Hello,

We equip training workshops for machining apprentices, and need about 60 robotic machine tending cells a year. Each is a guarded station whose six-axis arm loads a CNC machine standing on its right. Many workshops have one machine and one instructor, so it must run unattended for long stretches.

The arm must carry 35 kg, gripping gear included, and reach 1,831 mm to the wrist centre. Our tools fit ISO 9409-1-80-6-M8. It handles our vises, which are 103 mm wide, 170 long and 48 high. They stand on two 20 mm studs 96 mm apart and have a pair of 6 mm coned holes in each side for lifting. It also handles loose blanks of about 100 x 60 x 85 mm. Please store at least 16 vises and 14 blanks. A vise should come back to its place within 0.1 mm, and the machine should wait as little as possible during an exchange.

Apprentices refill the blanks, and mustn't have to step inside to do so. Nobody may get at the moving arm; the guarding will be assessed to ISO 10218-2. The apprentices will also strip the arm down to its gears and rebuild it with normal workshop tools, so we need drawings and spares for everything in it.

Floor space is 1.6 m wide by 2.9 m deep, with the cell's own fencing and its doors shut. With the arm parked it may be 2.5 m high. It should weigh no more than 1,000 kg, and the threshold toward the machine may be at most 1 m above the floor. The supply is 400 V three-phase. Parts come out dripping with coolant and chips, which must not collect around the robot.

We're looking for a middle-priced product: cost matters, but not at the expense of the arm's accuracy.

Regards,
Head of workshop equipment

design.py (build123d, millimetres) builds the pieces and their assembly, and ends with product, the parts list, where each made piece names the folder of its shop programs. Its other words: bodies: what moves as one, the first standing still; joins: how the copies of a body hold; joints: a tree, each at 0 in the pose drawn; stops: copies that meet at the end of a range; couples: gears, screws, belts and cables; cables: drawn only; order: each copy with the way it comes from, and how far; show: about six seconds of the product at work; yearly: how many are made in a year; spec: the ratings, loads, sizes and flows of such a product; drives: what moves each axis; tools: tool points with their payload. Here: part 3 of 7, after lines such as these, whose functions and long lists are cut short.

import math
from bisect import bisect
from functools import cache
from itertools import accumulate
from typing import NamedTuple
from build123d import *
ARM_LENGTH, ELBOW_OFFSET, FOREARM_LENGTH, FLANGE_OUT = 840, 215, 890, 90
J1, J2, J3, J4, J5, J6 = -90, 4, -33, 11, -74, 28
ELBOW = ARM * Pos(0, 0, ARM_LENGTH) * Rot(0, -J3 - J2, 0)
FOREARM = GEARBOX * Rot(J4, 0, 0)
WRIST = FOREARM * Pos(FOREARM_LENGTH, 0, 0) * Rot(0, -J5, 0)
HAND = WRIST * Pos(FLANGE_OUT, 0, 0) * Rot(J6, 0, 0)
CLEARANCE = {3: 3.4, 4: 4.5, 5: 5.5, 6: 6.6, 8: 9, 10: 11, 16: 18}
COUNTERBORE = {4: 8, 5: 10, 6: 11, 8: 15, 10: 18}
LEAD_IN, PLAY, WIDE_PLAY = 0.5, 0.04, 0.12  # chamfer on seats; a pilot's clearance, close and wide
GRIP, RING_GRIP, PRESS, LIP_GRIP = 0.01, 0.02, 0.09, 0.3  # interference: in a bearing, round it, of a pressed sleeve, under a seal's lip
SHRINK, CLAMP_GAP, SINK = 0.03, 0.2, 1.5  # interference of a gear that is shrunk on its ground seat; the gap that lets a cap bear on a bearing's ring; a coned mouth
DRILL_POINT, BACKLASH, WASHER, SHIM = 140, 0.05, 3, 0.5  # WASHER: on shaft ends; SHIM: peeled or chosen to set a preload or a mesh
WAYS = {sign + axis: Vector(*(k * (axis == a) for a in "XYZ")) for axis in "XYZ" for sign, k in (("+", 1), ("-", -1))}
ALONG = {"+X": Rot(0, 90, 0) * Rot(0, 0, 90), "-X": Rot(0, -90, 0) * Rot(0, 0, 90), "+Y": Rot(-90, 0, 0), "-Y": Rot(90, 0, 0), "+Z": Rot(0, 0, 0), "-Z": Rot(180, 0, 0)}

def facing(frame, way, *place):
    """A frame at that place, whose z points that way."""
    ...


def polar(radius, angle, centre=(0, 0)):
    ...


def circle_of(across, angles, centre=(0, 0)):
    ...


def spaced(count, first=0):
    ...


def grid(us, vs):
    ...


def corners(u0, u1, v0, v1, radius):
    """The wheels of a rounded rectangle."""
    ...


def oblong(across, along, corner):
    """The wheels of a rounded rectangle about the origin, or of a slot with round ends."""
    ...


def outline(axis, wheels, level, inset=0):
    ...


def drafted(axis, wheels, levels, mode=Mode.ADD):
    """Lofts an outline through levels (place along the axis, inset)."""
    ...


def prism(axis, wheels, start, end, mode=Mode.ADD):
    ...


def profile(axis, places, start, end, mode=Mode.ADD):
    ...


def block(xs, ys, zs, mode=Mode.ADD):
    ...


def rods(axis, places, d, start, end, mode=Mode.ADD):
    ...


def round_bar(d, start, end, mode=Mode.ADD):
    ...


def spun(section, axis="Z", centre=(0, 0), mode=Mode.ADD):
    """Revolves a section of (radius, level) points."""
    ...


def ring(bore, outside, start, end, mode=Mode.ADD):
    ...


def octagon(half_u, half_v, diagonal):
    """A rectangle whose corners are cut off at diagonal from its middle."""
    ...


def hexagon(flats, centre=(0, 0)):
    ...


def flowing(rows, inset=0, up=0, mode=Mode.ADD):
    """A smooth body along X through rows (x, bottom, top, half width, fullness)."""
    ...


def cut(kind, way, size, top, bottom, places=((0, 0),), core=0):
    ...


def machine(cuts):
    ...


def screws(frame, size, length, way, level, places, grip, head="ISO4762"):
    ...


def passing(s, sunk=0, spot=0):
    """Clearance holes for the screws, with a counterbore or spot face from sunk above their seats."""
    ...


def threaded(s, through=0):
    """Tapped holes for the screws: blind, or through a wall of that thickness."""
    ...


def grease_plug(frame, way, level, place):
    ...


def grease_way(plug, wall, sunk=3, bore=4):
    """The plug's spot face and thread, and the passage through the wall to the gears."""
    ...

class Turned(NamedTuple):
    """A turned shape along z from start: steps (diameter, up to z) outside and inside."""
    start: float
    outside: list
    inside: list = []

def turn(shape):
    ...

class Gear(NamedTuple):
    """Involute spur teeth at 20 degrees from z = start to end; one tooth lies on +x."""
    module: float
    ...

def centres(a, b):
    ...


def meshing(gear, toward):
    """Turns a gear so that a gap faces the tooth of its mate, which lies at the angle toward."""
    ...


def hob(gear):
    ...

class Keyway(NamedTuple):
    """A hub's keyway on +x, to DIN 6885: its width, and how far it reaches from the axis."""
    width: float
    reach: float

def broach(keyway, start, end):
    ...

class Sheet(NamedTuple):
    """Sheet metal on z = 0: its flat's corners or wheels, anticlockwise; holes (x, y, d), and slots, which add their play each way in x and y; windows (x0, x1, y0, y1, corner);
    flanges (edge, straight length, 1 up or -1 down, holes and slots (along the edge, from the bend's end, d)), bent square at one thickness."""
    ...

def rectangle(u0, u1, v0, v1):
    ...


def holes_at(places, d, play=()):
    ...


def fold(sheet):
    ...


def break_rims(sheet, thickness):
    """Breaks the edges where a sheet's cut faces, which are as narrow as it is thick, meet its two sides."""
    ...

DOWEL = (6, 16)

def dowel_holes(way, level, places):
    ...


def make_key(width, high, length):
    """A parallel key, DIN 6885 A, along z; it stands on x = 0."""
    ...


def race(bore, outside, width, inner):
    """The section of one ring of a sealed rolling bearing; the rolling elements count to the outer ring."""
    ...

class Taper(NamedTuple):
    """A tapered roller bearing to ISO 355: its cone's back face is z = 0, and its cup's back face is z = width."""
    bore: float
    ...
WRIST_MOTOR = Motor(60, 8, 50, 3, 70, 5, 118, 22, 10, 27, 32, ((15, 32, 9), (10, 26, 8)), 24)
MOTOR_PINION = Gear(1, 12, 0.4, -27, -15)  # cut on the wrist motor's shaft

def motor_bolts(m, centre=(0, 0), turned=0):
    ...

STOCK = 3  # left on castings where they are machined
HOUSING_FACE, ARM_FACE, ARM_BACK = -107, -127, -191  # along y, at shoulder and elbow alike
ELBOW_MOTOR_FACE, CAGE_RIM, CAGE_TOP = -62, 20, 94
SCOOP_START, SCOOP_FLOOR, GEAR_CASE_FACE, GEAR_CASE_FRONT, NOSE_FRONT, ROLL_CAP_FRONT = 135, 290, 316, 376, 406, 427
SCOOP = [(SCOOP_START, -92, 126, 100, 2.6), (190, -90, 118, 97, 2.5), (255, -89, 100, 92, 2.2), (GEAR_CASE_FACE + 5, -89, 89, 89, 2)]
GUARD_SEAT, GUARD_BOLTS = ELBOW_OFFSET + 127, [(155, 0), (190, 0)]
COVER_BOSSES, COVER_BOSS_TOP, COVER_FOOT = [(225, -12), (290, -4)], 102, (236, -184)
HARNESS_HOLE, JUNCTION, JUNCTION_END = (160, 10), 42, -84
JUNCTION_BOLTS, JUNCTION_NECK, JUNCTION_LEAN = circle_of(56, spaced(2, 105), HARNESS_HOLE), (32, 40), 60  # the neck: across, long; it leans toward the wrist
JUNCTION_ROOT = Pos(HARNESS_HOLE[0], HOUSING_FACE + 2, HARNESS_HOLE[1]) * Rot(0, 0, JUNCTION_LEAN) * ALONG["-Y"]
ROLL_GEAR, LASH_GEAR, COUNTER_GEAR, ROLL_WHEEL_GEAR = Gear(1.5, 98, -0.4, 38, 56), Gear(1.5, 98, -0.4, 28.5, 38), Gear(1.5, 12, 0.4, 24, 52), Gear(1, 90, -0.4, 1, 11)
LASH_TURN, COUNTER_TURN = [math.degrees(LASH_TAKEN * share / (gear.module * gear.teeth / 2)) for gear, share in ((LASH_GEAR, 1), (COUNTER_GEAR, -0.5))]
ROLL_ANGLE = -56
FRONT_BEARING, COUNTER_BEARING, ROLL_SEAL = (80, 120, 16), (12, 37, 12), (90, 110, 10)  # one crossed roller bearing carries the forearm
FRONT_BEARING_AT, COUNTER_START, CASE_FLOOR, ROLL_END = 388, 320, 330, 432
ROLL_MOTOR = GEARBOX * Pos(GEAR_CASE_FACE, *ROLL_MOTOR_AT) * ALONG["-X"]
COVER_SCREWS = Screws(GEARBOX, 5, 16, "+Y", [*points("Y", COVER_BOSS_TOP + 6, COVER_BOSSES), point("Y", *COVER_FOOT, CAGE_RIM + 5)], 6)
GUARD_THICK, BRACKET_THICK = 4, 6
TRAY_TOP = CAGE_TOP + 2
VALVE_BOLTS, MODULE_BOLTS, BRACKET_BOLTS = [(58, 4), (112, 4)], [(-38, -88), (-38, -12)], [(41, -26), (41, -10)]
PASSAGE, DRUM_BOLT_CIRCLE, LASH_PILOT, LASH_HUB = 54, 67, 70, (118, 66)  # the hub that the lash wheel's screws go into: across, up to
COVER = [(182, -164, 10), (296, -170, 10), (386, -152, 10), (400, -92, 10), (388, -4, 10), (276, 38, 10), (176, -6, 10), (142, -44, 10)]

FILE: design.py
COVER_CROWN = [(196, -152, 8), (286, -158, 8), (360, -138, 8), (376, -90, 8), (352, -14, 8), (262, 20, 8), (184, -20, 8), (166, -52, 8)]
COVER_RIM, COVER_KNEE, COVER_TOP, COVER_WALL, COVER_LEAN, LABEL = CAGE_RIM + 2, 117, 136, 3, 4, (232, 292, -130, -60)
COVER_VENT = (108, (-128, -100), 3, (92, 172))  # its level, ends and width; from where to where its slide reaches
COVER_ROUND = 2  # inside the knee and the crown, and one wall more outside


@cache
def cover_outside():
    with BuildPart() as cover:
        loft([outline("Y", COVER, COVER_RIM), outline("Y", COVER, COVER_KNEE, COVER_LEAN), outline("Y", COVER_CROWN, COVER_TOP)], ruled=True)
        fillet(cover.edges().filter_by_position(Axis.Y, COVER_KNEE - 0.1, COVER_KNEE + 0.1) + cover.edges().group_by(Axis.Y)[-1], COVER_ROUND + COVER_WALL)
        prism("Y", [(*COVER_FOOT, 6.5), (COVER_FOOT[0], COVER_FOOT[1] + 14, 11)], COVER_RIM, COVER_RIM + COVER_WALL)
        prism("Y", corners(*LABEL, 6), COVER_TOP - 0.6, COVER_TOP + 1, Mode.SUBTRACT)
        for place in COVER_BOSSES:
            drafted("Y", [(*place, COUNTERBORE[5] / 2)], [(COVER_BOSS_TOP + COVER_SCREWS.grip, 0), (COVER_TOP + 1, -0.6)], Mode.SUBTRACT)
    return cover.part


@cache
def cover_room():
    """The hollow of the hood, and where its skirt is cut away round the scoop and the gear case."""
    with BuildPart() as room:
        loft([outline("Y", COVER, COVER_RIM, COVER_WALL), outline("Y", COVER, COVER_KNEE - 1, COVER_LEAN + COVER_WALL), outline("Y", COVER_CROWN, COVER_TOP - COVER_WALL, 1.5)], ruled=True)
        fillet(room.edges().filter_by_position(Axis.Y, COVER_KNEE - 1.1, COVER_KNEE - 0.9) + room.edges().group_by(Axis.Y)[-1], COVER_ROUND)
        for place in COVER_BOSSES:
            drafted("Y", [(*place, 6.8)], [(COVER_BOSS_TOP, 0), (COVER_TOP, -0.7)], Mode.SUBTRACT)
        fillet([edge for root in room.faces().filter_by(GeomType.PLANE).sort_by(Axis.Y)[-1].inner_wires() for edge in root.edges()], COVER_ROUND)
        flowing([(SCOOP_START - 12, *SCOOP[0][1:]), *SCOOP[1:]], -2)
        drafted("X", [(0, 0, 95)], [(GEAR_CASE_FACE - 10, 0), (ROLL_CAP_FRONT, 0)])
        for seat in COVER_SCREWS.seats:
            rods("Y", [(seat.X, seat.Z)], CLEARANCE[5], seat.Y - COVER_SCREWS.grip - 1, seat.Y)
    return room.part


@cache
def cover_vent():
    """The slit in the hood's rear wall, with the draft of the slide that forms it."""
    level, ends, wide, (start, end) = COVER_VENT
    with BuildPart() as vent:
        drafted("X", [(level, z, wide / 2) for z in ends], [(start, -1.4), (end, 0)])
    return vent.part


def make_motor_cover():
    """The faceted hood over the J4 motor and its gears."""
    with BuildPart() as cover:
        add(cover_outside())
        rods("Y", [COVER_FOOT], 12, COVER_RIM - 3, COVER_RIM)
        add([cover_room(), cover_vent()], mode=Mode.SUBTRACT)
    return cover.part


# ---------------------------------------------------------------- valve tray on the elbow

SHEET = 2
VALVE_TRAY = Sheet(SHEET, [(-80, -96), (128, -96), (128, 80), (5, 80), (-50, 24), (-80, 24)], holes_at(VALVE_BOLTS + MODULE_BOLTS + BRACKET_BOLTS, CLEARANCE[5]), flanges=[(0, 14, 1, []), (2, 22, 1, [])])
GUARD = Sheet(GUARD_THICK, [(72, -100), (215, -100), (215, 10), (175, 46), (118, 36), (44, -42)], holes_at(GUARD_BOLTS, CLEARANCE[5]), flanges=[(0, 103, -1, [])])
UNIONS, UNION_AT = [184 + 20 * k for k in range(4)], (16, -18)
UNION_BRACKET = Sheet(BRACKET_THICK, rectangle(UNION_AT[0] + 2 * BRACKET_THICK, 51, UNION_AT[1] - 16, UNION_AT[1] + 16), holes_at(BRACKET_BOLTS, CLEARANCE[5]),
                      flanges=[(3, 152, 1, [(16, z - TRAY_TOP - 2 * BRACKET_THICK, 14.2) for z in UNIONS])])
HOSE_RAIL, HOSE_RAIL_AT = (12, 140), (-150, 15, TRAY_TOP + 6)
TIES, TIE, BUNDLE = [((-70, 17, 119), (-1, -0.15, -0.15)), ((-143, -5, 142), (0, 0, 1)), ((-96, -16, 174), (0.96, 0, 0.28))], (14.2, 17, 4.8), grid((-3, 3), (-3, 3))  # place and way; size; the tubes in it
VALVES, COLLAR_STEM, COLLAR_HIGH = (62, 80, 98, 116), (10, 6), 12
VALVE_PORTS = [*(facing(ELBOW, "-X", 52, y, TRAY_TOP + z) for y, z in grid((26, 46), (34, 52))), *(facing(ELBOW, "+Y", x, 60, TRAY_TOP + 48) for x in (84, 114))]
UNION_PLACES, UNION_ENDS = [facing(ELBOW, "+X", *UNION_AT, z) for z in UNIONS], (-8, 36)
UNION_PORTS = [facing(place, way, 0, 0, z) for way, z in zip(("-Z", "+Z"), UNION_ENDS) for place in UNION_PLACES]


def make_valve_tray():
    with BuildPart() as tray:
        fold(VALVE_TRAY)
    return tray.part


def make_guard():
    with BuildPart() as guard:
        fold(GUARD)
    return guard.part


def make_union_bracket():
    with BuildPart() as bracket:
        fold(UNION_BRACKET)
    return bracket.part


def make_hose_rail():
    with BuildPart() as rail:
        round_bar(HOSE_RAIL[0], 0, HOSE_RAIL[1])
    return rail.part


def make_valve_island():
    """A manifold with four valves and their coils, and its ports in the rear and the side."""
    with BuildPart() as island:
        block((52, 126), (-3, 60), (TRAY_TOP, TRAY_TOP + 6))
        block((52, 126), (12, 60), (TRAY_TOP + 6, TRAY_TOP + 62))
        for x in VALVES:
            block((x - 8, x + 8), (12, 58), (TRAY_TOP + 62, TRAY_TOP + 78))
            block((x - 7, x + 7), (14, 34), (TRAY_TOP + 78, TRAY_TOP + 94))
        rods("Z", VALVE_BOLTS, CLEARANCE[5], TRAY_TOP, TRAY_TOP + 6, Mode.SUBTRACT)
        add([ELBOW.inverse() * port * Solid.make_cylinder(COLLAR_STEM[0] / 2, COLLAR_STEM[1], Plane((0, 0, -COLLAR_STEM[1]))) for port in VALVE_PORTS], mode=Mode.SUBTRACT)
    return island.part


@cache
def make_push_in_collar():
    with BuildPart() as collar:
        turn(Turned(-COLLAR_STEM[1], [(COLLAR_STEM[0] + PRESS, 0), (15, COLLAR_HIGH - 4), (10, COLLAR_HIGH - 2), (13, COLLAR_HIGH)], [(6.2, COLLAR_HIGH)]))
    return collar.part


def make_silencer():
    with BuildPart() as silencer:
        turn(Turned(-COLLAR_STEM[1], [(COLLAR_STEM[0] + PRESS, 0), (16, 8), (14, 28)]))
    return silencer.part


@cache
def make_union():
    """A bulkhead union with a throttle; the bracket's rear face is z = 0."""
    rear, front = UNION_ENDS
    with BuildPart() as union:
        round_bar(14, rear, 12)
        profile("Z", hexagon(17), BRACKET_THICK, 12)
        round_bar(18, 12, front)
        round_bar(6.2, rear, front, Mode.SUBTRACT)
        for start in (rear, front - COLLAR_STEM[1]):
            round_bar(COLLAR_STEM[0], start, start + COLLAR_STEM[1], Mode.SUBTRACT)
    return union.part


@cache
def make_union_nut():
    with BuildPart() as nut:
        profile("Z", hexagon(17), -4, 0)
        round_bar(14, -4, 0, Mode.SUBTRACT)
    return nut.part

def make_junction():
    """The bulkhead through which the harness enters the elbow and parts into its leads; its neck leads the harness off in a wide loop."""
    across, long = JUNCTION_NECK
    with BuildPart() as junction:
        with Locations(JUNCTION_ROOT):
            Sphere(across / 2, arc_size2=0, align=(Align.CENTER, Align.CENTER, Align.MAX))
            Cylinder(across / 2, long, align=(Align.CENTER, Align.CENTER, Align.MIN))
        split(bisect_by=Plane(JUNCTION_ROOT.position, z_dir=WAYS["-Y"]))
        rods("Y", [HARNESS_HOLE], 68, HOUSING_FACE + 2, HOUSING_FACE + 5)
        rods("Y", [HARNESS_HOLE], JUNCTION - 0.5, HOUSING_FACE + 5, JUNCTION_END)
        rods("Y", JUNCTION_BOLTS, CLEARANCE[4], HOUSING_FACE, HOUSING_FACE + 5, Mode.SUBTRACT)
    return junction.part


def make_io_module():
    with BuildPart() as module:
        block((-50, -26), (-94, -6), (TRAY_TOP, TRAY_TOP + 6))
        drafted("Z", corners(-76, 8, -81, -19, 8), [(TRAY_TOP, 0), (TRAY_TOP + 50, 1), (TRAY_TOP + 56, 5)])
        rods("Z", MODULE_BOLTS, CLEARANCE[5], TRAY_TOP, TRAY_TOP + 6, Mode.SUBTRACT)
    return module.part


# ---------------------------------------------------------------- forearm and J5

DRUM_REAR, DRUM_FLOOR, DRUM_FRONT, FOREARM_ROOT = ROLL_END - 3, 444, 592, 620
DRUM = [(0, 0, 66), (-89, 45, 34), (-89, -45, 34), (10, -56, 36)]
DRUM_BOLTS = [*circle_of(120, (-12, 38, 80)), polar(28, 135, DRUM[1][:2]), (-117, 0), polar(28, 225, DRUM[2][:2]), *circle_of(60, (262, 325), DRUM[3][:2])]
CONDUIT, CONDUIT_HOLE, CONDUIT_AT, GLAND_EARS = 44, 72, (6, 10), circle_of(86, (112, 292))
# The conduit is a corrugated PUR hose for bends of 66. J5 draws it out of the drum until the ring on its free end meets the gland, which leaves it bends of 80 at both ends of the range;
# the air tubes and sensor leads that slide with it have their service loops in the scoop
CONDUIT_START, STOP_RING, GLAND_STOP = DRUM_FLOOR + 26, (CONDUIT - LIP_GRIP, 52, 8), FOREARM_ROOT + 8
DRIVE_GEAR = Gear(1, 34, -0.4, 0, 10)
HYPOID_OFFSET, HYPOID_PINION, HYPOID_WHEEL, HYPOID_TEETH, BEVEL_TEETH = 25, 14, 104, ((2, 56), (3, 48)), (28, 42)
HYPOID_RATIOS, BEVEL_RATIO = [wheel // pinion for pinion, wheel in HYPOID_TEETH], BEVEL_TEETH[1] / BEVEL_TEETH[0]
SHAFTS_AT, MESH_ANGLES = [(-94.2, HYPOID_OFFSET), (-97, -HYPOID_OFFSET)], (14, -14)
WRIST_MOTORS_AT = [polar(centres(DRIVE_GEAR, MOTOR_PINION), a, shaft) for shaft, a in zip(SHAFTS_AT, MESH_ANGLES)]
THRUST_BEARING, NEEDLE_BEARING, NEEDLE_AT, NEEDLE_GRIP = Taper(17, 40, 13.25, 12, 11), (18, 24, 16), 812, 0.03  # a drawn cup's seat in light metal is R6
THRUST_SHIM, BEND_SHIM = (17.1, 24, SHIM), (60.2, 84, SHIM)
# Each pinion's two cups stand back to back between a shoulder of the forearm and a ring that the motor plate presses; its nut clamps the cones on their spacer
THRUST_PAIR, CAGE_ROOM_ACROSS = 2 * THRUST_BEARING.width, 36.5
THRUST_SPACER, CUP_RING = (17.1, 23, THRUST_PAIR - 2 * THRUST_BEARING.cone), (CAGE_ROOM_ACROSS, THRUST_BEARING.outside - 0.1, THRUST_BEARING.width - THRUST_BEARING.cup)
CUP_SHOULDER = FOREARM_ROOT + CUP_RING[2] + 2 * THRUST_BEARING.cup
SIDE_INNER, SIDE_PARTING, SIDE_OUTER, HEAD_RADIUS = -68, -90, -120, 72
BEND_BEARING, BEND_SEAL, BEND_FACE = (60, 132, 15), (92, 102, 3.5), -62
BEND_SEAT = BEND_FACE - BEND_BEARING[2]
BEND_OUTER_BOLTS, BEND_INNER_BOLTS = circle_of(120, (0, 45, 90, 130, 180, 230, 270, 315)), circle_of(73, spaced(12, 15))
SIDE_COVER_BOLTS = [*circle_of(122, (22, 68, 112, 248, 292, 338), (FOREARM_LENGTH, 0)), *grid((790,), (-52, 52)), *grid((730,), (-48, 48)), *grid((668,), (-44, 44))]
SIDE_COVER = Sheet(4, [(FOREARM_LENGTH, 0, 68), (668, 36, 14), (668, -36, 14)], holes_at(SIDE_COVER_BOLTS, CLEARANCE[4]))
ROOT_BOLTS, ROOT_FRONT = grid((-92, -76, -60), (-66, 66)) + grid((-48,), (-40, 0, 40)), FOREARM_ROOT + 12
ROOT_DOWELS, DRUM_DOWELS = grid((-112,), (-48, 48)), [(-117, -24), polar(60, 13)]

WRIST_MOTORS = [ROLL_MOTOR * Rot(0, 0, -ROLL_ANGLE + 90), *(FOREARM * Pos(DRUM_FRONT, *axis) * ALONG["-X"] for axis in WRIST_MOTORS_AT)]
WRIST_ROTORS = [ROLL_MOTOR * Rot(0, 0, 180 - ROLL_ANGLE + ROLL_WHEEL_GEAR.teeth / MOTOR_PINION.teeth * (180 / COUNTER_GEAR.teeth + COUNTER_TURN) + 180 / MOTOR_PINION.teeth),
                *(place * meshing(MOTOR_PINION, 180 - a) for place, a in zip(WRIST_MOTORS[1:], MESH_ANGLES))]
SHAFT_START = FOREARM_ROOT - 12
SHAFT_PLACES = [FOREARM * Pos(SHAFT_START, *shaft) * ALONG["+X"] * Rot(0, 0, a) for shaft, a in zip(SHAFTS_AT, MESH_ANGLES)]
BEND_AXIS, WRIST_AXIS = FOREARM * Pos(FOREARM_LENGTH, 0, 0) * ALONG["+Y"], WRIST * ALONG["+Y"]

DRUM_SCREWS = screws(FOREARM, 6, 20, "+X", DRUM_FLOOR, circle_of(DRUM_BOLT_CIRCLE, spaced(12, ROLL_ANGLE - J4)), DRUM_FLOOR - ROLL_END)
MOTOR_PLATE_SCREWS = screws(FOREARM, 5, 35, "+X", FOREARM_ROOT - 7, DRUM_BOLTS, FOREARM_ROOT - 7 - DRUM_FRONT)
WRIST_MOTOR_SCREWS = screws(FOREARM, 5, 16, "-X", DRUM_FRONT - WRIST_MOTOR.plate, [p for axis in WRIST_MOTORS_AT for p in motor_bolts(WRIST_MOTOR, axis)], WRIST_MOTOR.plate)
ROOT_SCREWS = screws(FOREARM, 6, 25, "+X", ROOT_FRONT, ROOT_BOLTS, ROOT_FRONT - FOREARM_ROOT)
GLAND_SCREWS = screws(FOREARM, 4, 12, "+X", FOREARM_ROOT + 4, [(CONDUIT_AT[0] + u, CONDUIT_AT[1] + v) for u, v in GLAND_EARS], 4, "ISO7380")
BEND_OUTER_SCREWS = screws(FOREARM, 5, 20, "+Y", BEND_FACE - 5.5, [(FOREARM_LENGTH + u, v) for u, v in BEND_OUTER_BOLTS], BEND_BEARING[2] - 5.5)
SIDE_COVER_SCREWS = screws(FOREARM, 4, 12, "-Y", SIDE_OUTER - SIDE_COVER.thickness, SIDE_COVER_BOLTS, SIDE_COVER.thickness, "ISO7380")
# Grease goes in at the hypoid gears, through the gallery and the open thrust bearings, and out at the spur gears
FOREARM_PLUGS = [grease_plug(FOREARM, "+Z", HEAD_RADIUS - 3, (FOREARM_LENGTH, -105)), grease_plug(FOREARM, "+Y", SIDE_INNER - 1.5, (740, 0))]
SPUR_PLUGS = screws(FOREARM, 6, 8, "-Y", DRUM[1][0] - DRUM[1][2], grid((FOREARM_ROOT - 8,), (-33, 33)), 0)

DRUM_CUTS = [
    cut("strip", "-X", (210, 190), DRUM_REAR - STOCK - 1, DRUM_REAR, [(-28, -8)]),
    cut("seat", "-X", FRONT_BEARING[0] + GRIP + PLAY, DRUM_REAR, ROLL_END, core=PASSAGE - 6), cut("pocket", "-X", PASSAGE, ROLL_END, DRUM_FLOOR + 4, core=PASSAGE - 6),
    cut("strip", "+X", (210, 190), DRUM_FRONT + STOCK + 1, DRUM_FRONT, [(-28, -8)]),
    passing(DRUM_SCREWS, 4, 14)[0], cut("drill", "-X", CLEARANCE[6], ROLL_END, DRUM_FLOOR + 1, [(p.Y, p.Z) for p in DRUM_SCREWS.seats]),
    *threaded(MOTOR_PLATE_SCREWS), cut("ream", "+X", DOWEL[0], DRUM_FRONT, DRUM_FRONT - 9, DRUM_DOWELS),
]


@cache
def drum_outside():
    with BuildPart() as drum:
        drafted("X", DRUM, [(DRUM_REAR - STOCK, 11), (DRUM_REAR + 5, 5.5), (DRUM_REAR + 16, 3), (DRUM_FRONT + STOCK, 0)])
    return drum.part


@cache
def drum_room():
    with BuildPart() as room:
        drafted("X", DRUM, [(DRUM_FLOOR + 1.5, 18), (DRUM_FLOOR + 3, 14.5), (DRUM_FLOOR + 7, 12.5), (DRUM_FRONT - 36, 10), (DRUM_FRONT - 24, 12), (DRUM_FRONT + STOCK, 12), (DRUM_FRONT + 30, 13)])
        drafted("X", [(0, 0, PASSAGE / 2 - STOCK)], [(DRUM_REAR - 28, 1), (DRUM_FLOOR + 4, -0.3)])
    return room.part


MOTOR_WAYS, AIR_WAYS, SENSOR_WAYS = grid((-15,), (9, -9)), grid((2,), (-10.5, -3.5, 3.5, 10.5)), grid((13,), (-4, 4))


def make_drum_grommet():
    """Grips the motors' leads where they enter the drum, so that they twist along the roll shaft and not at their plugs; the tool lines slide through its window."""
    with BuildPart() as grommet:
        rods("X", [(0, 0)], PASSAGE + 2 * LIP_GRIP, ROLL_END, DRUM_FLOOR)
        for ways, d in ((MOTOR_WAYS, 8), ([(6, 0)], 30)):
            rods("X", ways, d, ROLL_END, DRUM_FLOOR, Mode.SUBTRACT)
    return grommet.part


def make_forearm_drum():
    with BuildPart() as drum:
        add(drum_outside())
        add(drum_room(), mode=Mode.SUBTRACT)
        machine(DRUM_CUTS)
    return drum.part


MOTOR_PLATE_CUTS = [
    cut("seat", "-X", WRIST_MOTOR.pilot, DRUM_FRONT, DRUM_FRONT + 4, WRIST_MOTORS_AT), *threaded(WRIST_MOTOR_SCREWS), cut("ream", "-X", DOWEL[0], DRUM_FRONT, DRUM_FRONT + 9, DRUM_DOWELS),
    cut("pocket", "+X", CONDUIT_HOLE, FOREARM_ROOT, DRUM_FRONT - 1, [CONDUIT_AT]), cut("pocket", "+X", CAGE_ROOM_ACROSS, FOREARM_ROOT, SHAFT_START - 1.5, SHAFTS_AT),
    cut("pocket", "+X", 24, SHAFT_START - 1.5, DRUM_FRONT + 7, SHAFTS_AT), cut("pocket", "+X", 18, FOREARM_ROOT, DRUM_FRONT + 3, WRIST_MOTORS_AT),
    *passing(MOTOR_PLATE_SCREWS, 7), *threaded(ROOT_SCREWS), *threaded(GLAND_SCREWS), cut("ream", "+X", DOWEL[0], FOREARM_ROOT, FOREARM_ROOT - 9, ROOT_DOWELS),
]
MOTOR_PLATE_PORTS = grease_way(SPUR_PLUGS, 14, 0)


def make_motor_plate():
    with BuildPart() as plate:
        prism("X", DRUM, DRUM_FRONT, FOREARM_ROOT)
        machine(MOTOR_PLATE_CUTS + MOTOR_PLATE_PORTS)
    return plate.part


FOREARM_CUTS = [
    cut("strip", "-Y", (380, 170), SIDE_OUTER - STOCK - 1, SIDE_OUTER, [(790, 0)]),
    cut("pocket", "-Y", HYPOID_WHEEL + 4, SIDE_OUTER, BEND_SEAT + 4, [(FOREARM_LENGTH, 0)], core=HYPOID_WHEEL - 2), *threaded(SIDE_COVER_SCREWS),
    cut("recess", "-Y", (50, 10, 5), SIDE_OUTER, SIDE_OUTER + 12, [(NEEDLE_AT + 9, 0)]),
    cut("seat", "+Y", BEND_BEARING[1] + WIDE_PLAY, SIDE_INNER, BEND_SEAT, [(FOREARM_LENGTH, 0)], core=HYPOID_WHEEL - 2), *threaded(BEND_OUTER_SCREWS),
    *grease_way(FOREARM_PLUGS[0], 16, 4), *grease_way(FOREARM_PLUGS[1], 6),
    cut("strip", "-X", (120, 180), FOREARM_ROOT - 6, FOREARM_ROOT, [(-78, 0)]),
    cut("seat", "-X", THRUST_BEARING.outside - RING_GRIP, FOREARM_ROOT, CUP_SHOULDER, SHAFTS_AT),
    cut("pocket", "-X", CAGE_ROOM_ACROSS, CUP_SHOULDER, CUP_SHOULDER + 4, SHAFTS_AT), cut("pocket", "-X", 33, CUP_SHOULDER + 4, 666, SHAFTS_AT),
    cut("ream", "-X", NEEDLE_BEARING[1] - NEEDLE_GRIP, 800, NEEDLE_AT + NEEDLE_BEARING[2], SHAFTS_AT), cut("drill", "-X", 21, NEEDLE_AT + NEEDLE_BEARING[2], NEEDLE_AT + 38, SHAFTS_AT),
    cut("drill", "-X", CLEARANCE[6], FOREARM_ROOT, ROOT_FRONT + 3, ROOT_BOLTS), cut("ream", "-X", DOWEL[0], FOREARM_ROOT, FOREARM_ROOT + 8.5, ROOT_DOWELS),
    *(cut("recess", way, (22, 36, 8), top, SIDE_PARTING + 6, grid((ROOT_FRONT + 11,), (-70, 70))) for way, top in (("-Y", SIDE_OUTER - 4), ("+Y", -32))),
    cut("recess", "+Y", (22, 150, 8), -32, SIDE_INNER + 2, [(ROOT_FRONT + 11, 0)]),
]


@cache
def forearm_outside():
    with BuildPart() as forearm:
        prism("X", [(-48, -58, 14), (-48, 58, 14), (SIDE_PARTING, 44, 32), (SIDE_PARTING, -44, 32)], FOREARM_ROOT - 8, FOREARM_ROOT + 18)
        drafted("Y", corners(FOREARM_ROOT - STOCK, ROOT_FRONT + 3, -90, 90, 3), [(-126, 0.7), (SIDE_PARTING, 0), (-30, 1.1)], Mode.INTERSECT)
        drafted("Y", [(FOREARM_LENGTH, 0, HEAD_RADIUS), (FOREARM_ROOT + 10, 43, 10), (FOREARM_ROOT + 10, -43, 10)], [(SIDE_OUTER - STOCK, 1), (SIDE_PARTING, 0), (SIDE_INNER - 3, 0.6), (SIDE_INNER, 2.5)])
    return forearm.part


@cache
def forearm_room():
    with BuildPart() as room:
        drafted("Y", [(796, -30, 10), (796, 30, 10), (668, 28, 10), (668, -28, 10)], [(SIDE_OUTER - 25, 1), (SIDE_OUTER - STOCK, 0), (SIDE_INNER - 10, 0.5), (SIDE_INNER - 7, 3.5)])
        drafted("Y", [(FOREARM_LENGTH, 0, HYPOID_WHEEL / 2 - 1)], [(SIDE_OUTER - 25, 1.2), (SIDE_PARTING, -0.3), (SIDE_INNER + 22, 0.7)])
    return room.part


def make_forearm():
    with BuildPart() as forearm:
        add(forearm_outside())
        add(forearm_room(), mode=Mode.SUBTRACT)
        machine(FOREARM_CUTS)
    return forearm.part


def make_side_cover():
    with BuildPart() as cover:
        fold(SIDE_COVER)
        break_rims(cover, SIDE_COVER.thickness)
    return cover.part


DRIVE_SEAT, DRIVE_KEY, DRIVE_KEY_AT, SHAFT_END, DRIVE_NUT = 14, (5, 5, 10), 6.25, 230, (12, 1, 18, 6)  # the nut: thread, pitch, flats, high
PINION_SHAFT = Turned(-DRIVE_NUT[3] - 1, [(DRIVE_NUT[0], 0.5), (DRIVE_SEAT + SHRINK, 12), (THRUST_BEARING.bore + GRIP, 12 + THRUST_PAIR + SHIM), (THRUST_SHIM[1], 48), (20, NEEDLE_AT - SHAFT_START - 4),
                                          (NEEDLE_BEARING[0] - GRIP, SHAFT_END), (HYPOID_PINION, SHAFT_END + 22)])
DRIVE_WHEEL, DRIVE_WHEEL_KEYWAY = Turned(0, [(DRIVE_GEAR.tip, DRIVE_GEAR.end), (THRUST_SHIM[1], 12)], [(DRIVE_SEAT, 12)]), Keyway(DRIVE_KEY[0], DRIVE_SEAT / 2 + 2.3)


def make_drive_wheel():
    with BuildPart() as wheel:
        turn(DRIVE_WHEEL)
        broach(DRIVE_WHEEL_KEYWAY, 0, 12)
        hob(DRIVE_GEAR)
    return wheel.part


@cache
def make_drive_nut():
    thread, _, flats, high = DRIVE_NUT
    with BuildPart() as nut:
        profile("Z", hexagon(flats), -high, 0)
        round_bar(thread, -high, 0, Mode.SUBTRACT)
    return nut.part


def make_cup_ring():
    """It is ground at assembly to stand 0.03 proud of the forearm's root, so that the motor plate clamps the cups."""
    bore, outside, width = CUP_RING
    with BuildPart() as spacer:
        ring(bore, outside, 0, width)
    return spacer.part


@cache
def make_needle_bearing():
    """Its drawn cup takes its size in the bore."""
    bore, outside, width = NEEDLE_BEARING
    with BuildPart() as cup:
        turn(Turned(0, [(outside, width)], [(bore, width)]))
    return cup.part


@cache
def make_hypoid_pinion():
    """It is cut on its shaft; its teeth are drawn as their pitch cylinder"""
    with BuildPart() as pinion:
        turn(PINION_SHAFT)
        add(Pos(DRIVE_SEAT / 2 - 3, 0, DRIVE_KEY_AT) * make_key(*DRIVE_KEY), mode=Mode.SUBTRACT)
    return pinion.part


def make_bend_bearing_outer_ring():
    with BuildPart() as part:
        spun(race(*BEND_BEARING, False))
        ring(*BEND_SEAL[:2], BEND_BEARING[2] - BEND_SEAL[2], BEND_BEARING[2], Mode.SUBTRACT)
        rods("Z", BEND_OUTER_BOLTS, CLEARANCE[5], 0, BEND_BEARING[2], Mode.SUBTRACT)
        rods("Z", BEND_OUTER_BOLTS, 9.5, BEND_BEARING[2] - 5.5, BEND_BEARING[2], Mode.SUBTRACT)
    return part.part


def make_bend_bearing_inner_ring():
    with BuildPart() as part:
        spun(race(*BEND_BEARING, True))
        ring(*BEND_SEAL[:2], BEND_BEARING[2] - BEND_SEAL[2], BEND_BEARING[2], Mode.SUBTRACT)
        rods("Z", BEND_INNER_BOLTS, CLEARANCE[5], 0, BEND_BEARING[2], Mode.SUBTRACT)
    return part.part


# The gears on the J5 axis have their z along the wrist's y.
BEND_WHEEL_FACE, TWIST_WHEEL_FACE = SHAFTS_AT[0][0] + HYPOID_PINION / 2 + 0.2, SHAFTS_AT[1][0] - HYPOID_PINION / 2 - 0.2
CROSS_BEARING, CROSS_BEARINGS_AT, CROSS_END = Taper(25, 47, 15, 15, 11.5), (-50, -90), -106.5  # back to back; where their cones' back faces lie
HUB_RIB = CROSS_BEARINGS_AT[1] + CROSS_BEARING.width, CROSS_BEARINGS_AT[0] - CROSS_BEARING.width
CROSS_SPACER = (25.1, 31, CROSS_BEARINGS_AT[0] - CROSS_BEARINGS_AT[1] - 2 * CROSS_BEARING.cone)
# A shim behind each gear sets its mounting distance: a cross shim for the bevel pinion and for the J6 hypoid wheel, the bevel shim for the bevel wheel
CROSS_SHIM, BEVEL_SHIM = (25.1, 35, SHIM), (70.1, 78, SHIM)
SPLINE, SPLINE_WIDE, PULLER_HOLES = (6, 21, 25), 5, circle_of(56, (0, 180))  # ISO 14, its flanks ground to a push fit without play; two M6 for a puller
CROSS_WASHER, TWIST_WHEEL_THICK, TWIST_WHEEL_WEB = (8.4, 32, WASHER), 9, 7
BEVEL_HEEL, BEVEL_TOE = (28, 42), (22, 33)  # along the J6 axis, and from it


def make_bend_shim():
    with BuildPart() as shim:
        ring(*BEND_SHIM[:2], BEND_SEAT - SHIM, BEND_SEAT)
        rods("Z", BEND_INNER_BOLTS, CLEARANCE[5], BEND_SEAT - SHIM, BEND_SEAT, Mode.SUBTRACT)
    return shim.part


def make_bend_wheel():
    """The J5 hypoid wheel; its teeth are drawn as their pitch face"""
    r, bore, back = HYPOID_WHEEL / 2, BEND_BEARING[0] / 2, BEND_SEAT - SHIM
    with BuildPart() as wheel:
        spun([(bore, back), (42, back), (42, back - 0.5), (r, back - 0.5), (r, BEND_WHEEL_FACE), (r - 11, BEND_WHEEL_FACE), (r - 11, BEND_WHEEL_FACE + 0.5), (bore, BEND_WHEEL_FACE + 0.5)])
        rods("Z", BEND_INNER_BOLTS, CLEARANCE[5], BEND_WHEEL_FACE, BEND_SEAT, Mode.SUBTRACT)
        rods("Z", BEND_INNER_BOLTS, 9, BEND_WHEEL_FACE, BEND_SEAT - 4, Mode.SUBTRACT)
    return wheel.part


def splined(tip, start, end):
    """The cross shaft's spline, or its bore in the wheel."""
    count, root, _ = SPLINE
    with BuildPart() as spline:
        with Locations((0, 0, (start + end) / 2)), PolarLocations(tip / 2, count):
            Box(tip - root + 2, SPLINE_WIDE, end - start)
        round_bar(tip, start, end, Mode.INTERSECT)
        round_bar(root, start, end)
    return spline.part


def make_twist_wheel():
    """The J6 hypoid wheel, which its screw draws onto the spline; its teeth are drawn as their pitch face"""
    r, back, hub = HYPOID_WHEEL / 2, TWIST_WHEEL_FACE - TWIST_WHEEL_THICK, CROSS_BEARINGS_AT[1] - SHIM
    web, recess = back + TWIST_WHEEL_WEB, CROSS_WASHER[1] / 2 + 1
    with BuildPart() as wheel:
        spun([(0, hub), (CROSS_SHIM[1] / 2, hub), (21, hub - 3), (21, web), (r - 11, web), (r - 11, TWIST_WHEEL_FACE), (r, TWIST_WHEEL_FACE),
              (r, back), (recess, back), (recess, CROSS_END), (0, CROSS_END)])
        add(splined(SPLINE[2] + 0.1, CROSS_END, hub), mode=Mode.SUBTRACT)
        rods("Z", PULLER_HOLES, 6, back, web, Mode.SUBTRACT)
    return wheel.part


CROSS_THREAD = 21


def make_bevel_pinion():
    """Its teeth are drawn as their pitch cone"""
    r, shoulder, seat_end = (CROSS_BEARING.bore + GRIP) / 2, CROSS_BEARINGS_AT[0] + SHIM, CROSS_BEARINGS_AT[1] + 1
    with BuildPart() as pinion:
        spun([(0, -BEVEL_TOE[1]), (BEVEL_TOE[0], -BEVEL_TOE[1]), (BEVEL_HEEL[0], -BEVEL_HEEL[1]), (BEVEL_HEEL[0] - 3, -46), (CROSS_SHIM[1] / 2, -48), (CROSS_SHIM[1] / 2, shoulder),
              (r, shoulder), (r, seat_end + LEAD_IN), (r - LEAD_IN, seat_end), (0, seat_end)])
        add(splined(SPLINE[2] - 0.4, CROSS_END + 1, seat_end + LEAD_IN))
        round_bar(8, CROSS_END, CROSS_END + CROSS_THREAD, Mode.SUBTRACT)
    return pinion.part


CUP_SEAT = CROSS_BEARING.outside - RING_GRIP
WRIST_HUB = Turned(HUB_RIB[0] - CROSS_BEARING.cup - 0.5, [(BEND_BEARING[0] - GRIP, BEND_FACE), (64 - PLAY, BEND_FACE + 4), (59, HUB_RIB[1] + CROSS_BEARING.cup + 0.5)],
                   [(CUP_SEAT, HUB_RIB[0]), (CROSS_BEARING.outside - 6, HUB_RIB[1]), (CUP_SEAT, HUB_RIB[1] + CROSS_BEARING.cup + 0.5)])


def make_wrist_hub():
    with BuildPart() as hub:
        turn(WRIST_HUB)
    return hub.part


# ---------------------------------------------------------------- wrist body and J6

BARREL, BARREL_REAR, BARREL_FLOOR, BARREL_FRONT, TWIST_BEARING, TWIST_BEARING_AT, TWIST_SEAL = 120, 14, 21, 62, (70, 100, 13), 47, (80, 92, 7)
TOOL_BORE, TOOL_FACE, TOOL_BOLTS, TOOL_PIN = 50, 100, circle_of(80, spaced(6)), polar(40, 90)  # ISO 9409-1-80-6-M8
PASSAGE_SEAL, PASSAGE_TUBE, PASSAGE_BORE = (50, 58, 4), (12, 58), 48  # the tube's ends and bore
CAP_BOLTS, BEVEL_BOLTS = circle_of(110, spaced(8, 22.5)), circle_of(60, spaced(10))
TWIST_AXIS, FLANGE_AXIS = WRIST * ALONG["+X"], HAND * Pos(-FLANGE_OUT, 0, 0) * ALONG["+X"]

BEND_INNER_SCREWS = screws(WRIST, 5, 30, "-Y", BEND_SEAT - 4, BEND_INNER_BOLTS, BEND_BEARING[2] + 4)
TWIST_WHEEL_SCREW = screws(WRIST, 8, 20, "-Y", CROSS_END - WASHER, [(0, 0)], WASHER + 1)
CAP_SCREWS = screws(WRIST, 4, 16, "+X", BARREL_FRONT + 8, CAP_BOLTS, 8)
FLANGE_START = TWIST_BEARING_AT - 3
BEVEL_SCREWS = screws(FLANGE_AXIS, 4, 25, "-Z", FLANGE_START - 17, BEVEL_BOLTS, 17)
BEVEL_PLUGS = [grease_plug(WRIST, way, side * (BARREL / 2 - 4), (38, 0)) for way, side in (("+Z", 1), ("-Z", -1))]
WRIST_PORTS = [feature for plug in BEVEL_PLUGS for feature in grease_way(plug, 11, 5)]

WRIST_CUTS = [
    cut("face", "+X", BARREL + 4, BARREL_FRONT + 6, BARREL_FRONT, core=86),
    cut("seat", "+X", TWIST_BEARING[1], BARREL_FRONT, TWIST_BEARING_AT, core=86), cut("pocket", "+X", 92, TWIST_BEARING_AT, BARREL_FLOOR, core=46),
    cut("seat", "+X", PASSAGE_SEAL[1], BARREL_FLOOR, BARREL_FLOOR - PASSAGE_SEAL[2], core=46), cut("pocket", "+X", PASSAGE_SEAL[0] + 1, BARREL_FLOOR - PASSAGE_SEAL[2], 6, core=46), *threaded(CAP_SCREWS),
    cut("face", "-Y", 92, BEND_FACE - 6, BEND_FACE, core=54),
    cut("seat", "-Y", 64, BEND_FACE, BEND_FACE + 4, core=54), cut("pocket", "-Y", 60, BEND_FACE + 4, -32, core=54), *threaded(BEND_INNER_SCREWS),
]


@cache
def wrist_outside():
    r = BARREL / 2
    with BuildPart() as wrist:
        spun([(0, BARREL_REAR - 10), (r - 16, BARREL_REAR - 1), (r - 7, BARREL_REAR + 2), (r - 2, BARREL_REAR + 8), (r, BARREL_REAR + 16), (r, BARREL_FRONT + 2), (r - 19, BARREL_FRONT + 5), (0, BARREL_FRONT + 5)], "X")
        spun([(0, BEND_FACE - 5), (25, BEND_FACE - 5), (42, BEND_FACE - 2), (42, -36), (40, -31), (35, -28.5), (0, -22.5)], "Y")
    return wrist.part


@cache
def wrist_room():
    with BuildPart() as room:
        spun([(0, 0), (23, 1), (23, BARREL_FLOOR + 2), (43, BARREL_FLOOR + 2), (43, BARREL_FRONT + 28), (0, BARREL_FRONT + 30)], "X")
        spun([(0, BEND_FACE - 30), (27, BEND_FACE - 29), (27, -32), (0, -32)], "Y")
    return room.part


def make_wrist_body():
    with BuildPart() as wrist:
        add(wrist_outside())
        add(wrist_room(), mode=Mode.SUBTRACT)
        machine(WRIST_CUTS + WRIST_PORTS)
    return wrist.part


BEARING_CAP = Turned(BARREL_FRONT - 2, [(TWIST_BEARING[1] - WIDE_PLAY, BARREL_FRONT + CLAMP_GAP), (BARREL, BARREL_FRONT + 8)], [(TWIST_SEAL[1], BARREL_FRONT + 8)])
BEARING_CAP_CUTS = [cut("drill", "+Z", CLEARANCE[4], BARREL_FRONT + 8, BARREL_FRONT - 1, CAP_BOLTS)]


def make_bearing_cap():
    with BuildPart() as cap:
        turn(BEARING_CAP)
        machine(BEARING_CAP_CUTS)
    return cap.part


TOOL_FLANGE = Turned(FLANGE_START, [(TWIST_BEARING[0] + GRIP, TWIST_BEARING_AT + TWIST_BEARING[2]), (TWIST_SEAL[0], 72), (TOOL_FACE - PLAY, FLANGE_OUT)],
                     [(PASSAGE_SEAL[0] + WIDE_PLAY, PASSAGE_TUBE[1]), (PASSAGE_BORE, FLANGE_OUT - 8), (TOOL_BORE, FLANGE_OUT)])
TOOL_FLANGE_CUTS = [cut("tap", "+Z", 8, FLANGE_OUT, FLANGE_OUT - 12.5, TOOL_BOLTS), cut("ream", "+Z", 8, FLANGE_OUT, FLANGE_OUT - 9, [TOOL_PIN]), *threaded(BEVEL_SCREWS)]


def make_tool_flange():
    with BuildPart() as flange:
        turn(TOOL_FLANGE)
        machine(TOOL_FLANGE_CUTS)
    return flange.part


def make_passage_tube():
    """Keeps the grease of the bevel gears from the tool lines."""
    with BuildPart() as tube:
        ring(PASSAGE_BORE, PASSAGE_SEAL[0], *PASSAGE_TUBE)
    return tube.part


def make_bevel_wheel():
    """Its teeth are drawn as their pitch cone"""
    (x0, r0), (x1, r1), face, bore = BEVEL_TOE, BEVEL_HEEL, FLANGE_START - SHIM, PASSAGE_SEAL[0] / 2 + 0.1
    rim, back = BEVEL_SHIM[1] / 2, TWIST_BEARING_AT - SHIM
    with BuildPart() as wheel:
        spun([(bore, x0 + 0.3), (r0, x0 + 0.3), (r1, x1 + 0.3), (r1 + 2, x1 + 4), (rim, 36), (rim, back), (35.03, back), (35.03, face), (bore, face)])
        rods("Z", BEVEL_BOLTS, CLEARANCE[4], x0, face, Mode.SUBTRACT)
        rods("Z", BEVEL_BOLTS, 7.3, x0, BEVEL_SCREWS.seats[0].Z, Mode.SUBTRACT)
    return wheel.part


def make_conduit_gland():
    """A bell-mouthed guide, in which the conduit slides as J5 draws it out of the drum and pushes it back; its counterbore takes the stop ring."""
    bore, front, room = CONDUIT / 2 + 0.5, FOREARM_ROOT + 22, STOP_RING[1] / 2 + 0.5
    with BuildPart() as gland:
        turn(Turned(FOREARM_ROOT - 16, [(CONDUIT_HOLE - 2 * WIDE_PLAY, FOREARM_ROOT), (CONDUIT_HOLE + 4, FOREARM_ROOT + GLAND_SCREWS.grip), (CONDUIT + 16, front)]))
        prism("Z", [(*ear, 7) for ear in GLAND_EARS], FOREARM_ROOT, FOREARM_ROOT + GLAND_SCREWS.grip)
        spun([(0, FOREARM_ROOT - 16), (room + 6, FOREARM_ROOT - 16), (room, FOREARM_ROOT - 8), (room, GLAND_STOP), (bore, GLAND_STOP), (bore, front - 12), (bore + 1.5, front - 5), (bore + 5, front), (0, front)], mode=Mode.SUBTRACT)
        rods("Z", GLAND_EARS, CLEARANCE[4], FOREARM_ROOT, FOREARM_ROOT + GLAND_SCREWS.grip, Mode.SUBTRACT)
    return gland.part


# ---------------------------------------------------------------- hand: z points out of the tool flange

TOOL = HAND * ALONG["+X"]
TOOL_PLATE_THICK, BAR, BAR_END, BAR_BOLTS = 26, (112, 50), 116, grid((-28, 28), (-14, 14))
GRIPPER, GRIPPER_AT, GRIPPER_BOLTS = (170, 70, 72), 81, grid((-45, 45), (-25, 25))  # along the stroke, wide, high
JAW_STROKE, JAW_END, JAW_TOP, FINGER, FINGER_BOLTS = 40, 137, GRIPPER[2] + 1, (50, 42, 45), [(-12, 0), (12, 0)]  # the jaws are drawn open
BLADE, BLADE_FOOT, BLADE_PIN, BLADE_PINS = (18, 100), 22, (6, 16), [(0, 36), (0, 90)]  # of the fingers that take vises: thick, long
GRIP_PAD, GRIP_PADS = (16, 10, 6), grid((-11, 11), (27,))  # serrated pads on the fingers that take blanks: across, high, stud
BAR_DOWELS, GRIPPER_DOWELS, FINGER_DOWELS = [(-44, 17), (44, -17)], [(0, -27), (0, 27)], [(-20, 8), (20, -8)]
GRIPPERS = [TOOL * Pos(0, side * BAR[1] / 2, GRIPPER_AT) * Rot(-90 * side, 0, 0) for side in (1, -1)]
JAWS = [place * Rot(0, 0, angle) for place in GRIPPERS for angle in (0, 180)]
FINGERS = [jaw * Pos(JAW_END - FINGER[0] / 2, 0, JAW_TOP) for jaw in JAWS]

TOOL_SCREWS = screws(TOOL, 8, 25, "+Z", 15, TOOL_BOLTS, 15)
BAR_SCREWS = screws(TOOL, 8, 90, "+Z", TOOL_PLATE_THICK + 76, BAR_BOLTS, 76)
GRIPPER_SCREWS = [screws(TOOL, 8, 75, way, side * (BAR[1] / 2 + 62), [(u, GRIPPER_AT + v) for u, v in GRIPPER_BOLTS], 62) for way, side in (("+Y", 1), ("-Y", -1))]
VISE_FINGERS, PART_FINGERS = FINGERS[:2], FINGERS[2:]
FINGER_SCREWS = [screws(place, 8, 45, "+Z", FINGER[2] - 10, FINGER_BOLTS, FINGER[2] - 10) for place in PART_FINGERS]
VISE_FINGER_SCREWS = [screws(place, 8, 25, "+Z", BLADE_FOOT - 7, FINGER_BOLTS, BLADE_FOOT - 7) for place in VISE_FINGERS]

DISTRIBUTOR, DISTRIBUTOR_NECK, DISTRIBUTOR_END = 40, 36, TOOL_PLATE_THICK + 20
TOOL_PLATE = Turned(-3, [(108, TOOL_PLATE_THICK)], [(TOOL_FACE, 0), (DISTRIBUTOR_NECK, TOOL_PLATE_THICK)])
TOOL_PLATE_CUTS = [*passing(TOOL_SCREWS, TOOL_PLATE_THICK - 15), *threaded(BAR_SCREWS), cut("drill", "+Z", 8.2, TOOL_PLATE_THICK, -2, [TOOL_PIN]), dowel_holes("+Z", TOOL_PLATE_THICK, BAR_DOWELS)]


def make_tool_plate():
    with BuildPart() as plate:
        turn(TOOL_PLATE)
        machine(TOOL_PLATE_CUTS)
    return plate.part


def make_distributor():
    """Ends the conduit in a swivel, and parts it into each gripper's two air lines and sensor lead; its block fills the bar's slot, which turns it and leaves its ports free."""
    with BuildPart() as distributor:
        turn(Turned(-2, [(DISTRIBUTOR_NECK - 2 * WIDE_PLAY, TOOL_PLATE_THICK + 1)]))
        prism("Z", oblong(DISTRIBUTOR - WIDE_PLAY, BAR[1], 2), TOOL_PLATE_THICK, DISTRIBUTOR_END - WIDE_PLAY)
    return distributor.part


GRIPPER_BAR = corners(-BAR[0] / 2, BAR[0] / 2, TOOL_PLATE_THICK, BAR_END, 3)
GRIPPER_BAR_CUTS = [*passing(BAR_SCREWS, BAR_END - TOOL_PLATE_THICK - 76), cut("recess", "-Z", (DISTRIBUTOR, BAR[1] + 20, 8), TOOL_PLATE_THICK, DISTRIBUTOR_END), *threaded(GRIPPER_SCREWS[0]), *threaded(GRIPPER_SCREWS[1]),
                    dowel_holes("-Z", TOOL_PLATE_THICK, BAR_DOWELS), *(dowel_holes(way, side * BAR[1] / 2, [(u, GRIPPER_AT + v) for u, v in GRIPPER_DOWELS]) for way, side in (("+Y", 1), ("-Y", -1)))]


def make_gripper_bar():
    with BuildPart() as bar:
        prism("Y", GRIPPER_BAR, -BAR[1] / 2, BAR[1] / 2)
        machine(GRIPPER_BAR_CUTS)
    return bar.part


PISTON, PISTON_UP, PISTON_AT, SLIDE_UP = 40, 24, (50, 74), 52

def make_gripper_body():
    long, wide, high = GRIPPER
    with BuildPart() as body:
        profile("Z", octagon(long / 2, wide / 2, 82), 0, high)
        block((-long, long), (-13.05, 13.05), (SLIDE_UP - 0.05, high), Mode.SUBTRACT)
        block((-long, long), (-17.05, 17.05), (SLIDE_UP - 0.05, SLIDE_UP + 8.05), Mode.SUBTRACT)
        block((-8, 8), (-13.05, 13.05), (SLIDE_UP + 9, high))
        for side in (1, -1):
            rods("X", [(0, PISTON_UP)], PISTON + 0.1, side * (PISTON_AT[0] - JAW_STROKE - 0.05), side * (PISTON_AT[1] + 0.05), Mode.SUBTRACT)
        block((-76, 76), (-8.1, 8.1), (PISTON_UP + 10, SLIDE_UP), Mode.SUBTRACT)
        rods("Z", GRIPPER_BOLTS, CLEARANCE[8], 0, high, Mode.SUBTRACT)
        rods("Z", GRIPPER_BOLTS, 14, 62, high, Mode.SUBTRACT)
        rods("Z", GRIPPER_DOWELS, DOWEL[0], 0, DOWEL[1] / 2 + 1, Mode.SUBTRACT)
    return body.part


def make_gripper_jaw():
    """A base jaw in its T-slot, with its piston and the rack that keeps it in step with the other."""
    with BuildPart() as jaw:
        block((PISTON_AT[0], JAW_END), (-13, 13), (SLIDE_UP + 8.2, JAW_TOP))
        block((PISTON_AT[0], GRIPPER[0] / 2), (0.5, 13), (SLIDE_UP, JAW_TOP))
        block((-28, GRIPPER[0] / 2), (0.5, 17), (SLIDE_UP, SLIDE_UP + 8))
        rods("X", [(0, PISTON_UP)], PISTON, *PISTON_AT)
        block((PISTON_AT[0] + 4, PISTON_AT[1] - 4), (0.5, 8), (PISTON_UP, SLIDE_UP))
        rods("Z", [(JAW_END - FINGER[0] / 2 + u, v) for u, v in FINGER_BOLTS], 8, SLIDE_UP + 8.2, JAW_TOP, Mode.SUBTRACT)
        rods("Z", [(JAW_END - FINGER[0] / 2 + u, v) for u, v in FINGER_DOWELS], DOWEL[0], JAW_TOP - DOWEL[1] / 2, JAW_TOP, Mode.SUBTRACT)
    return jaw.part


FINGER_OUTLINE = corners(-FINGER[0] / 2, FINGER[0] / 2, -FINGER[1] / 2, FINGER[1] / 2, 1.5)
FINGER_CUTS = [*passing(FINGER_SCREWS[0], 10), dowel_holes("-Z", 0, FINGER_DOWELS), cut("tap", "-X", GRIP_PAD[2], -FINGER[0] / 2, 11 - FINGER[0] / 2, GRIP_PADS)]


@cache
def make_grip_pad():
    d, high, stud = GRIP_PAD
    with BuildPart() as pad:
        round_bar(stud, -1.5 * stud, 0)
        profile("Z", hexagon(d - 3), 0, high - 4)
        spun([(0, high - 4), (d / 2, high - 4), *((d / 2 - k, high - 1 + k % 2) for k in range(d // 2 + 1))])
    return pad.part


def make_finger():
    with BuildPart() as finger:
        prism("Z", FINGER_OUTLINE, 0, FINGER[2])
        machine(FINGER_CUTS)
    return finger.part


BLADE_FACE, BLADE_PIN_SUNK = -FINGER[0] / 2 - BLADE[0], 10
VISE_FINGER_OUTLINE = corners(BLADE_FACE, FINGER[0] / 2, 0, BLADE[1], 2)
VISE_FINGER_CUTS = [cut("recess", "+Z", (64, 64, 10), BLADE[1], BLADE_FOOT, [(32 - FINGER[0] / 2, 0)]), *passing(VISE_FINGER_SCREWS[0], BLADE_FOOT - VISE_FINGER_SCREWS[0].grip),
                    cut("ream", "-X", BLADE_PIN[0], BLADE_FACE, BLADE_FACE + BLADE_PIN_SUNK, BLADE_PINS), dowel_holes("-Z", 0, FINGER_DOWELS)]


def make_vise_finger():
    """A slim blade that goes in between two vises; its pins enter holes in the vise's side, and hold it every way."""
    with BuildPart() as finger:
        prism("Y", VISE_FINGER_OUTLINE, -FINGER[1] / 2, FINGER[1] / 2)
        machine(VISE_FINGER_CUTS)
    return finger.part


# ---------------------------------------------------------------- cell: x = 0 and WIDTH are the inner faces of its sides, y = 0 is its front
# At its site the cell is anchored through the lugs of its feet. The machine tool shuts its right side. The cell's own front fence, with a locked gate in the stop chain, isn't drawn yet

WIDTH, TUBE, TUBE_WALL, TUBE_CORNER = 1200, 50, 3, 5
HALF = TUBE / 2
LEFT, RIGHT = -HALF, WIDTH + HALF
FRONT_Y, MID_Y, RACK_Y, BACK_Y, FENCE_Y, STILE_Y = 25, 485, 1315, 1535, -875, 225  # middles of the uprights
PAD_UP, PAD_THICK, LOCK_NUT = 55, 20, (24, 14.8)
POST_FOOT, WAIST_TOP, RACK_TOP, CELL_TOP = PAD_UP + PAD_THICK, 830, 2030, 2220
FLOOR_Z, WALL_Z, WAIST_Z, SILL_Z, RACK_Z, TOP_Z = POST_FOOT + HALF, 665, WAIST_TOP - HALF, 905, RACK_TOP - HALF, CELL_TOP - HALF  # middles of the rails
DECK_SHEET, DECK_LONG, ROBOT_PLATE_THICK = 1.5, 539, 25
# The deck's lip drips into a trough on the front panel, which falls toward the machine tool and ends in a spout
DECK_LIP, TROUGH, SPOUT = 15, (1186, 60, 40), (18, 22, 30)  # the trough: long, wide, high; the spout: bore, across, long
TROUGH_PLACE = Pos(6, 0, 414) * Rot(0, 1, 0)
BEAM_DOWN, BEAMS_AT = DECK_SHEET + ROBOT_PLATE_THICK + HALF, (100, 350)
# The welded frame holds its sizes to 3 mm: what is screwed between its tubes stands off them on packers that are chosen to suit, and has slots
FIT, PACKERS = 3, {5: (5.3, 15), 6: (6.4, 18)}
LENGTHWISE, UPRIGHT = (FIT, 0), (0, FIT)
TRAY_FRONT, TRAY_UP, TRAY_THICK, APRON_BOLTS_Z, APRON_TOP = MID_Y + HALF - SHEET, 903, 3, 818, 20
# Behind its fixed apron the tray is a drawer, which comes out through the side door until its last column lies 440 inside the cell
TRAY_SIDES, TRAY_END, TRAY_TRAVEL, DRAWER_GAP = (535, 1137), WIDTH - 4, 700, 4
SLIDE, SLIDE_WEB, SLIDE_START, SLIDE_Z, SLIDE_PLATE, SLIDE_PLATE_FOOT = (19, 50, 1100), 8, 10, 861, 6, 790  # thick, high, long
SLIDE_BOLTS = [SLIDE_START + 50 + 200 * k for k in range(6)]
SLIDE_FACES = [y + side * (TRAY_THICK + SLIDE[0]) for y, side in zip(TRAY_SIDES, (1, -1))]  # the backs of the slides' fixed members
TRAY_RAILS = [y + side * (FIT - HALF) for y, side in zip(SLIDE_FACES, (1, -1))]
RIB, RIBS_AT, RIB_ENDS, RIB_BOLTS = (5, 40), [297 * k for k in range(5)], (580, 1092), grid((620, 836, 1052), (890,))  # thick, high
DRAWER_FRONT = MID_Y + HALF + DRAWER_GAP, TRAY_SIDES[1] + 2  # from plug to plug
PLUG_HEAD = 5
PLAIN_FEET, ANCHOR_FEET, ANCHOR_LUG = grid((LEFT, RIGHT), (FRONT_Y,)), [*grid((LEFT, RIGHT), (MID_Y, BACK_Y)), (LEFT, FENCE_Y)], (70, 14)  # the lug's hole: how far out, across
FEET = PLAIN_FEET + ANCHOR_FEET
WEB_THICK, INFILL_THICK, SKIN_TOP, SKIN_STEP = 4, 3, 898, (MID_Y + 5, WAIST_TOP - 26)
GLASS, GLASS_LAP, TAPE, LEDGE, SETTING_BLOCK = 5, 12, (2, 6), (60, 8, 8), 3  # each pane lies on a bed of tape (thick, wide), and stands on rubber blocks on two ledges
REBATE = GLASS + 2 * TAPE[0]  # with tape on both faces; it leaves 3.5 beside the pane's edge
BEAD, BEAD_BOLT = [(0, 0.5), (REBATE + 3, 0.5), (REBATE + 3, 24), (REBATE, 24), (REBATE, 9.5), (0, 9.5)], 5  # its section: out from the post, and from the post's middle toward the pane
BEADS = {"Pane bead": (1300, (-600, -200, 200, 600), [(LEFT, y, 1510, way) for y, way in ((FENCE_Y, 1), (FRONT_Y, -1), (FRONT_Y, 1), (MID_Y, -1))]),
         "Short bead": (1040, (-480, 0, 480), [(RIGHT, y, 1455, way) for y, way in ((MID_Y, 1), (RACK_Y, -1))])}  # length, screws, and each copy's post, middle and side

PANEL, PLINTH, FENCE_PANEL = (108, 455), (65, 106), (POST_FOOT + TUBE + 2, WAIST_TOP - 22)  # bottom and top
PANEL_BOLTS, PLINTH_BOLT, FENCE_BOLTS = (150, 420), 90, (200, 735)
SKIN_BOLTS, REAR_SKIN_BOLTS = [grid(posts, (190, 750)) for posts in ((FRONT_Y, MID_Y, RACK_Y, BACK_Y), (LEFT, RIGHT))]
WALL_RAIL_BOLTS, WALL_POST_BOLTS = [(65 + 105 * k, WAIST_Z) for k in range(5)], grid((FRONT_Y,), (490, 590, 690))
BACK_WALL_BOLTS, APRON_BOLTS = [(40 + 280 * k, WALL_Z) for k in range(5)], grid((60, 600, 1140), (APRON_BOLTS_Z,))
CLEATS = grid((29, WIDTH - 29), (967, 1884))
CLEAT_BOLTS = [(-19, -24), (-19, 24), (21, 0)]
PORTAL_RAIL_BOLTS = [(x, z + k * v) for z, k in ((SILL_Z, -1), (RACK_Z, 1)) for u, v in ((117, 13), (165, 13), (141, -13)) for x in (u, WIDTH - u)]
PORTAL_CLEAT_BOLTS = [(x + math.copysign(1, WIDTH / 2 - x) * u, z + v) for x, z in CLEATS for u, v in CLEAT_BOLTS]
SILL, SILL_HIGH, SILL_BOLTS, STRIP_BOLTS = (-10, MID_Y - HALF), 42, grid((RIGHT,), (130, 380)), grid((WIDTH + 6,), [20 + 130 * k for k in range(4)])
SWITCH_AT, STOP_BUTTON_AT = 1085, 1130
BUTTON_LEAD, SUPPLY_LEAD = (RACK_Y + 45, STOP_BUTTON_AT, 10), (1020, 738, 56)  # holes for the stop button's lead and for the robot's cable from the controller
GRID_UP, GRID_THICK, GRID_PITCH, GRID_WINDOW, GRID_MIDDLE = 915, 5, (138, 135), (108, 105), (WIDTH / 2, 836)  # blanks in every other window leave the fingers room
GRID_CORNERS, GRID_MIDDLES = [grid(xs, (571, 1101)) for xs in ((40, WIDTH - 40), (WIDTH / 2,))]
GRID_BOLTS = GRID_MIDDLES + GRID_CORNERS


class Door(NamedTuple):
    """A glazed door, laid out as the side door is: its frame, how much wider it is, and how much further its lock sits from the hinges."""
    frame: Location
    wider: float
    further: float
